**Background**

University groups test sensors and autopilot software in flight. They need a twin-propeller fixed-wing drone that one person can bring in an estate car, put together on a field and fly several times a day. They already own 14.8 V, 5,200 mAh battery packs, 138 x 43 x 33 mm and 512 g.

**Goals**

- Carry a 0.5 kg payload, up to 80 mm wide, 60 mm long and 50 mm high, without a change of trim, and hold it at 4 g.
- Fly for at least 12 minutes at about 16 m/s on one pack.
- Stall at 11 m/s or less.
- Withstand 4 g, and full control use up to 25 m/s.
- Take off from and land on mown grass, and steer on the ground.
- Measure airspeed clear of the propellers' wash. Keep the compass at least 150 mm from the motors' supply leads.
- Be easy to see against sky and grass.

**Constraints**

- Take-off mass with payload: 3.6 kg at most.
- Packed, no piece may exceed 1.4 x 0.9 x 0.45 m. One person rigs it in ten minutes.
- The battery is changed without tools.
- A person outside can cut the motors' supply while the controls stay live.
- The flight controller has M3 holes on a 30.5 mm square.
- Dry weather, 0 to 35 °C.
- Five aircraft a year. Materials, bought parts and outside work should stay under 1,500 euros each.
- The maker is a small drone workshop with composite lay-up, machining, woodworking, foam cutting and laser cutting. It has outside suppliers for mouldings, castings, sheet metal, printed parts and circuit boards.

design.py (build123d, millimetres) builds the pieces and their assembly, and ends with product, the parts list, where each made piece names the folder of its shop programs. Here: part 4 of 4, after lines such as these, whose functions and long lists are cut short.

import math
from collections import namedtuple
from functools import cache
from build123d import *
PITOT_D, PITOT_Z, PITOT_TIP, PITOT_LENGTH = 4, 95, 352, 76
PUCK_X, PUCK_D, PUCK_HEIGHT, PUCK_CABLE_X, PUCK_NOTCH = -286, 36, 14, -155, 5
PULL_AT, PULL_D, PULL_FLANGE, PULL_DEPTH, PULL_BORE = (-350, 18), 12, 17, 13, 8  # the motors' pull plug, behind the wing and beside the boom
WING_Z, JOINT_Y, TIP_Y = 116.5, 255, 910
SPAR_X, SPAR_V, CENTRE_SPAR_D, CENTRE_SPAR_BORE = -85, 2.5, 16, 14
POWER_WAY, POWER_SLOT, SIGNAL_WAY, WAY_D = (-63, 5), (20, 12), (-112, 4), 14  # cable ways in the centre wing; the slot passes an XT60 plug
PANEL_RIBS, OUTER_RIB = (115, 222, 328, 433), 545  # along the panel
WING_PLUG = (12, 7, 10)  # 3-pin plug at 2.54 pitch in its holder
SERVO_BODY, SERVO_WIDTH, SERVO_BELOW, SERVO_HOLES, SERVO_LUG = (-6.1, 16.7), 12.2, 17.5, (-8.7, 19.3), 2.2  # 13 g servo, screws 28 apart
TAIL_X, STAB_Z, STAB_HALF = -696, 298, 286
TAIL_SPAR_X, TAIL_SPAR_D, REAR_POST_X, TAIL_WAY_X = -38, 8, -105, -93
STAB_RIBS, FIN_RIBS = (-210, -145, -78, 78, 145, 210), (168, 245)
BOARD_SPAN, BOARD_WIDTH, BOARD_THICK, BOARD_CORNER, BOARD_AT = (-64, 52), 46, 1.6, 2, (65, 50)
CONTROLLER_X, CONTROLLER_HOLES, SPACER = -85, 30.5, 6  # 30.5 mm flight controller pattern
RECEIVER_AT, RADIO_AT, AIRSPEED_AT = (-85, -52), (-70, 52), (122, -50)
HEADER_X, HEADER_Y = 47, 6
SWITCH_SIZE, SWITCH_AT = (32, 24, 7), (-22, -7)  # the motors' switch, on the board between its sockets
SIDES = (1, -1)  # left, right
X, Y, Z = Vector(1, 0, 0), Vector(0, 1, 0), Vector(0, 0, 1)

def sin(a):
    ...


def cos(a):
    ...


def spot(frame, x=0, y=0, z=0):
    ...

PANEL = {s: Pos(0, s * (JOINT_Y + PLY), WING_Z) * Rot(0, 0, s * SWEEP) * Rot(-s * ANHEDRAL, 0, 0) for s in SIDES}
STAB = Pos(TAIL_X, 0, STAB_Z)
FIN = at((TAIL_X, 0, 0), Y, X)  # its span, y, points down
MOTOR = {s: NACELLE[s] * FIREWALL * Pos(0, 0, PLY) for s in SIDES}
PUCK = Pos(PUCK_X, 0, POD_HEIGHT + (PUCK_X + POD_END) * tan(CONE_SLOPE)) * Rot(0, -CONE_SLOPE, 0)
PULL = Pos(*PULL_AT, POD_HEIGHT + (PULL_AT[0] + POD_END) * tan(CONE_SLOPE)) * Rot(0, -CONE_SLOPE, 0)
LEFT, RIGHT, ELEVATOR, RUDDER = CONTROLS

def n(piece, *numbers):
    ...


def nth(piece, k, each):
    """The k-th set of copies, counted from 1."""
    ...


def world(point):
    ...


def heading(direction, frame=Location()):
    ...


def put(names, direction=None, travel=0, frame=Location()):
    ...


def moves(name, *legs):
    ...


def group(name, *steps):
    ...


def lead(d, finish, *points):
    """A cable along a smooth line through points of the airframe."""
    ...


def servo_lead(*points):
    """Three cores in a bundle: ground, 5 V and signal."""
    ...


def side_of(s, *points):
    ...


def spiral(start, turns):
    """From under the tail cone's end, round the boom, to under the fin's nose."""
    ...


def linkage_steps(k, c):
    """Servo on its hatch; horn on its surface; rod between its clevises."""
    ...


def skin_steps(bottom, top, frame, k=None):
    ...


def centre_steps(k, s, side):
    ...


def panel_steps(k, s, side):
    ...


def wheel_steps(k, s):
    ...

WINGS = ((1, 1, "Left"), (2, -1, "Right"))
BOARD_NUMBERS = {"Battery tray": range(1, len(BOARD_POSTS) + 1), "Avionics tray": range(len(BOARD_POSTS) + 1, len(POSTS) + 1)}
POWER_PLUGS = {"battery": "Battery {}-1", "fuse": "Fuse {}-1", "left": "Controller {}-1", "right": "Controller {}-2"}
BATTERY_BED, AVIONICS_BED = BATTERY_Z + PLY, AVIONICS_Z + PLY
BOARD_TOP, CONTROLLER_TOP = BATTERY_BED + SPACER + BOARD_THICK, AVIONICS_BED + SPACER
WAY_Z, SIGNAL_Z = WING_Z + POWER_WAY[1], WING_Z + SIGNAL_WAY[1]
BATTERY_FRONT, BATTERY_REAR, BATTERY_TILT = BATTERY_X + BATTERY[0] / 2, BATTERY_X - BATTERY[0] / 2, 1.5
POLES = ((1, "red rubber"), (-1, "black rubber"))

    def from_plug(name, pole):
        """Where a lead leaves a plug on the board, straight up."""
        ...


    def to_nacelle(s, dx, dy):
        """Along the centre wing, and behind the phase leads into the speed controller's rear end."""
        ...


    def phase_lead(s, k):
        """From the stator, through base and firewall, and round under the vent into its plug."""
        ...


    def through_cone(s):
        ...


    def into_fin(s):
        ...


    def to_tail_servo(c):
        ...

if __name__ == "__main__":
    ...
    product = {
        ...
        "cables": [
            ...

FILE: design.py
            *[lead(3.4, finish, *from_plug("right", pole), (1, 48 + 3 * pole, 93), (-18, 40 + 3 * pole, 100), (-42 - 2 * pole, 14 + 2 * pole, 104), (-60 - 2 * pole, -30, 114), *to_nacelle(-1, -2 * pole - 4, 3 * pole))
              for pole, finish in POLES],
            *[lead(1.8, "white plastic", (CONTROLLER_X, s * 16, CONTROLLER_TOP + 6), (CONTROLLER_X, s * 16, CONTROLLER_TOP + 12), (-68, s * 36, 104), (-58, s * 58, 112), *to_nacelle(s, 3, -6.5)) for s in SIDES],
            *[lead(3, "black rubber", *phase_lead(s, k)) for s in SIDES for k in (-1, 0, 1)],

            *[core for s in SIDES for core in servo_lead(*side_of(s, (CONTROLLER_X - 23, 12, CONTROLLER_TOP + 10), (CONTROLLER_X - 23, 12, CONTROLLER_TOP + 16), (SIGNAL_WAY[0], 40, 115), (SIGNAL_WAY[0], 70, SIGNAL_Z),
                                                   (SIGNAL_WAY[0], 200, SIGNAL_Z), (SIGNAL_WAY[0], JOINT_Y - WING_PLUG[2], SIGNAL_Z)))],
            *[core for c, s in ((LEFT, 1), (RIGHT, -1)) for core in servo_lead(
                (SIGNAL_WAY[0], s * (JOINT_Y + WING_PLUG[2]), SIGNAL_Z), *[spot(PANEL[s], -114, s * y, 6) for y in (40, *PANEL_RIBS[:-1])],
                spot(PANEL[s], -95, s * PANEL_RIBS[-1], 2), spot(c.servo, 10, 0, -SERVO_BELOW - 5), spot(c.servo, 10, 0, -SERVO_BELOW))],
            *servo_lead(*through_cone(1), *spiral(0, 3), *into_fin(1), *[(TAIL_X + TAIL_WAY_X - 2, 0, z) for z in (145, *FIN_RIBS, 270, STAB_Z - 9)], spot(STAB, TAIL_WAY_X, -9, 0), *to_tail_servo(ELEVATOR)),
            *servo_lead(*through_cone(-1), *spiral(20, 3), *into_fin(-1), *[(TAIL_X + TAIL_WAY_X + 1.5, 0, z) for z in (145, FIN_RIBS[0])], *to_tail_servo(RUDDER)),
            *[lead(2.6, finish, (BOARD_AT[0] + HEADER_X, BOARD_AT[1] + s * HEADER_Y, BOARD_TOP), (BOARD_AT[0] + HEADER_X, BOARD_AT[1] + s * HEADER_Y, 66 + 3 * s),
                   (103, 41 + 4 * s, 77 + 3 * s), (80, 31 + 2 * s, 75 + 3 * s), (0, 31 + 2 * s, 78 + 2 * s), (-26, 19 + 4 * s, 84),
                   (-45, 7 + 4 * s, CONTROLLER_TOP + 4), (CONTROLLER_X + 26.5, 7 + 4 * s, CONTROLLER_TOP + 4)) for s, finish in ((1, "red plastic"), (-1, "grey plastic"))],
            *[lead(2, "grey plastic", (x, y, AVIONICS_BED + 4), (x, y - s * 5, AVIONICS_BED + 4), (CONTROLLER_X, s * 24, CONTROLLER_TOP + 4), (CONTROLLER_X, s * 18.5, CONTROLLER_TOP + 4))
              for s, x, y in ((-1, RECEIVER_AT[0], RECEIVER_AT[1] + 10), (1, RADIO_AT[0] - 15, RADIO_AT[1] - 12))],
            lead(2, "grey plastic", (AIRSPEED_AT[0] - 8, AIRSPEED_AT[1], BATTERY_BED + 6), (AIRSPEED_AT[0] - 8, AIRSPEED_AT[1], 70), (90, -44, 80), (0, -36, 82), (-26, -20, 84), (-45, -6, CONTROLLER_TOP + 4),
                 (CONTROLLER_X + 26.5, -6, CONTROLLER_TOP + 4)),
            lead(3.5, "black rubber", spot(PUCK, PUCK_D / 2, 0, 5), spot(PUCK, PUCK_D / 2 + 14, 0, 5), (-215, 0, 151), (-182, 0, 161), (-162, 0, 157), (PUCK_CABLE_X, 0, 146), (-157, 8, 137),
                 (-160, 28, 135), (-162, 43, 125), (-159, 48, 108), (-147, 46, 99), (-128, 22, 104), (-113, -4, 103), (CONTROLLER_X - 23, -10, 94), (CONTROLLER_X - 23, -10, CONTROLLER_TOP + 10)),
            *[lead(3, "clear", (PITOT_TIP - PITOT_LENGTH, 2 * s, PITOT_Z), (PITOT_TIP - PITOT_LENGTH - 15, 2 * s, PITOT_Z), (222, 3 * s - 30, 92), (165, AIRSPEED_AT[1] + 3 * s, 53),
                   (AIRSPEED_AT[0] + 13, AIRSPEED_AT[1] + 3 * s, BATTERY_BED + 6)) for s in SIDES],  # total and static pressure
            lead(2, "grey plastic", (32, 50, BOARD_TOP + SWITCH_SIZE[2]), (32, 50, 62), (27, 60, 66), (14, 62.5, 67), (-8, 62, 73), (-21.5, 62, 81), (-42, 62, 90), (-95, 60, 92), (-130, 57, 92),
                 (-148.5, 55, 92), (-200, 50, 94), (-255, 45, 98), (-302, 41, 102), (-335, 28, 99), spot(PULL, z=-PULL_DEPTH - 8), spot(PULL, z=-PULL_DEPTH)),  # the motor switch's control loop
        ],
        "order": [
            put("Side frame-2"),
            group("rear frame", put("Rear frame-1"), put("Boom clamp-1", -X, 10), put(nth("Clamp screw", 1, 4), X, 15)),
            put("@rear frame", Y, 20), put(["Mid frame-1", "Gear frame-1"], Y, 20),
            group("battery tray", put("Battery tray-1"), put(n("Board blind nut", *BOARD_NUMBERS["Battery tray"]), -Z, 10), put(["Airspeed sensor-1", "Battery stop-1"], Z, 15)),
            put("@battery tray", Y, 170),
            group("avionics tray", put("Avionics tray-1"), put(n("Board blind nut", *BOARD_NUMBERS["Avionics tray"]), -Z, 10), put(nth("Damping spacer", 1, 4), Z, 10),
                  put("Flight controller-1", Z, 10), put(n("Board screw", *BOARD_NUMBERS["Avionics tray"]), Z, 20), put(["Receiver-1", "Telemetry radio-1"], Z, 15)),
            put("@avionics tray", Y, 170),
            put("Side frame-1", Y, 20), put(n("Stringer", 1, 2), -Z, 20),
            group("top frame", put("Top frame-1"), put(n("Magnet", *range(1, 9)), Z, 10)), put("@top frame", Z, 20), put("Front frame-1", X, 100), put("Battery shoe-1", X, 30),
            group("gear plate", put("Gear plate-1"), put(n("Gear blind nut", 1, 2, 3, 4), Z, 10), put("Fuse holder-1", Z, 15), put("Gear pad-1", -Z, 10)),
            put("@gear plate", -Z, 30),
            *[step for k in (1, 2) for step in (group(f"bearer {k}", put(f"Payload bearer-{k}"), put(nth("Payload blind nut", k, 2), Z, 10)), put(f"@bearer {k}", -Z, 15))],
            put("Pod skin-1", -Z, 145), put(n("Boom rail", 1, 2), -X, 20), put("Boom web-1", Z, 15),
            group("boom frame", put("Boom frame-1"), put("Boom clamp-2", -X, 10), put(nth("Clamp screw", 2, 4), X, 15)), put("@boom frame", -X, 20),
            put("Boom-1", -X, 190), put([*n("Pinch bolt", 1, 2), "Cross bolt-1"], Z, 40), put(n("Clamp nut", 1, 2, 3), -Z, 20),
            group("tail cone", put("Tail cone-1"), put("Pull socket-1", -Z, 20, PULL)), put("@tail cone", -X, 640), put(n("Shell screw", 3), Y, 15), put(n("Shell screw", 4), -Y, 15), put(n("Top screw", 3, 4), Z, 15),
            put(["Centre spar-1", "Front tube-1"], Y, 360),
            *[step for wing in WINGS for step in centre_steps(*wing)],
            group("fin", put("Fin root-1"), put(["Main fin post-1", "Rear fin post-1"], Z, 50), put("Tail rib-7", Z, 140), put("Tail rib-8", Z, 70),
                  group("fin cap", put("Fin cap-1"), put(n("Insert", 3, 4), Z, 10)), put("@fin cap", Z, 20), put("Fin rear spar-1", -X, 20), put("Fin leading edge-1", X, 15),
                  *skin_steps("Fin right skin-1", "Fin left skin-1", FIN, 4), *linkage_steps(4, RUDDER)),
            put("@fin", -X, 100),
            group("stabiliser", put("Stabiliser spar-1"), put("Stabiliser block-1", Y, 300), *[put(f"Tail rib-{k}", Y, 220) for k in (4, 5, 6)],
                  *[put(f"Tail rib-{k}", -Y, 220) for k in (3, 2, 1)], put("Stabiliser rear spar-1", -X, 20), put("Stabiliser leading edge-1", X, 15),
                  *skin_steps("Stabiliser bottom skin-1", "Stabiliser top skin-1", STAB, 3), put("Stabiliser tip-1", Y, 10), put("Stabiliser tip-2", -Y, 10), *linkage_steps(3, ELEVATOR)),
            put("@stabiliser", Z, 40), put(n("Stabiliser bolt", 1, 2), Z, 30),
            group("tailwheel", put("Tailwheel fork-1"), put("Tailwheel stem-1", Z, 10), put(["Tail hub-1", "Tail tyre-1"], -Z, 40), put("Tail axle-1", Y, 25), put("Tail axle nut-1", -Y, 10),
                  put("Tailwheel bracket-1", Z, 40), put("Tiller-1", Z, 25), put("Tiller screw-1", Y, 6)),
            put("@tailwheel", -Z, 30), put(n("Bracket screw", 1, 2), -Z, 15),
            group("undercarriage", put("Strut-1"), *[step for k, s, side in WINGS for step in wheel_steps(k, s)]),
            put("@undercarriage", -Z, 20), put(n("Gear washer", 1, 2, 3, 4), -Z, 10), put(n("Gear bolt", 1, 2, 3, 4), -Z, 25),
            group("nose", put("Nose-1"), put("Pitot probe-1", -X, 210)), put("@nose", X, 110), put(n("Shell screw", 1), Y, 15), put(n("Shell screw", 2), -Y, 15), put(n("Top screw", 1, 2), Z, 15),
            # Board and battery go in through the hatch.
            group("power board", put("Power board-1"), *[put(name.format("socket"), Z, 10) for name in POWER_PLUGS.values()], put("Motor switch-1", Z, 10)),
            put(n("Board spacer", *BOARD_NUMBERS["Battery tray"]), Z, 10), moves("@power board", Z * 8, -Y * 30, Z * 100), put(n("Board screw", *BOARD_NUMBERS["Battery tray"]), Z, 20),
            *[moves(POWER_PLUGS[name].format("plug"), Z * 20, -Y * 15, Z * 70) for name in ("fuse", "left", "right")],
            {**moves("Battery-1", Vector(-cos(BATTERY_TILT), 0, sin(BATTERY_TILT)) * 115, Z * 110),
             "turn": {"at": world((BATTERY_FRONT, 0, BATTERY_BED)), "axis": heading(Y), "angle": BATTERY_TILT}},
            {"put": ["Battery strap-1"], "in_place": "threaded"}, put("Battery plug-1", Z, 20),
            *[step for k, lid in ((1, "Hatch"), (2, "Deck")) for step in (
                group(lid, put(f"{lid} frame-1"), put(nth("Magnet", k + 2, 4), -Z, 10), put(nth("Lid peg", k, 2), Z, 15), put(nth("Lid former", k, 2), Z, 10),
                      put(f"{lid} skin-1", Z, 20)), put(f"@{lid}", Z, 25))],
            put("Satellite puck-1", Z, 15, PUCK),
            *[step for wing in WINGS for step in panel_steps(*wing)],
            *[put(name, Z, 45, MOTOR[s]) for k, s, side in WINGS for name in (f"Propeller spacer-{k}", f"{side} propeller-1", f"Propeller washer-{k}", f"Propeller nut-{k}")],
            put("Payload hatch-1", -Z, 10), put(n("Payload screw", 1, 2, 3, 4), -Z, 15), put("Main fuse-1", -Z, 30), put("Pull plug-1", Z, 20, PULL),
        ],
        "show": [
            {"move": {"left aileron": 20, "right aileron": -20, "elevator": 20, "rudder": 25}, "seconds": 0.8},
            {"move": {"left aileron": -20, "right aileron": 20, "elevator": -20, "rudder": -25}, "seconds": 1.2},
            {"move": {"left aileron": 0, "right aileron": 0, "elevator": 0, "rudder": 0, "left propeller": 360, "right propeller": 360}, "seconds": 1},
            {"move": {"left propeller": 3240, "right propeller": 3240, "elevator": 15, "roll": 600}, "seconds": 3, "steady": True},
        ],
        "carries": [{"on": ["Payload hatch-1"], "newtons": 20}],  # the payload at 4 g
        # grams is an estimate, without payload. The loads are full thrust with a margin, a panel's lift at 4 g and the tail's load at 25 m/s.
        "spec": {"grams": 2400, "volts": 14.8, "size": [2 * TIP_Y, None, None],
                 "loads": [{"on": "Motor base-1", "newtons": 21, "way": heading(Z, MOTOR[1]), "at": world(MOTOR[1].position)},
                           {"on": "Panel spar-1", "newtons": 46, "way": heading(Z), "at": world((SPAR_X, (JOINT_Y + TIP_Y) / 2, WING_Z + SPAR_V))},
                           {"on": "Stabiliser spar-1", "newtons": 25, "way": heading(-Z), "at": world(spot(STAB, TAIL_SPAR_X))}]},
    }
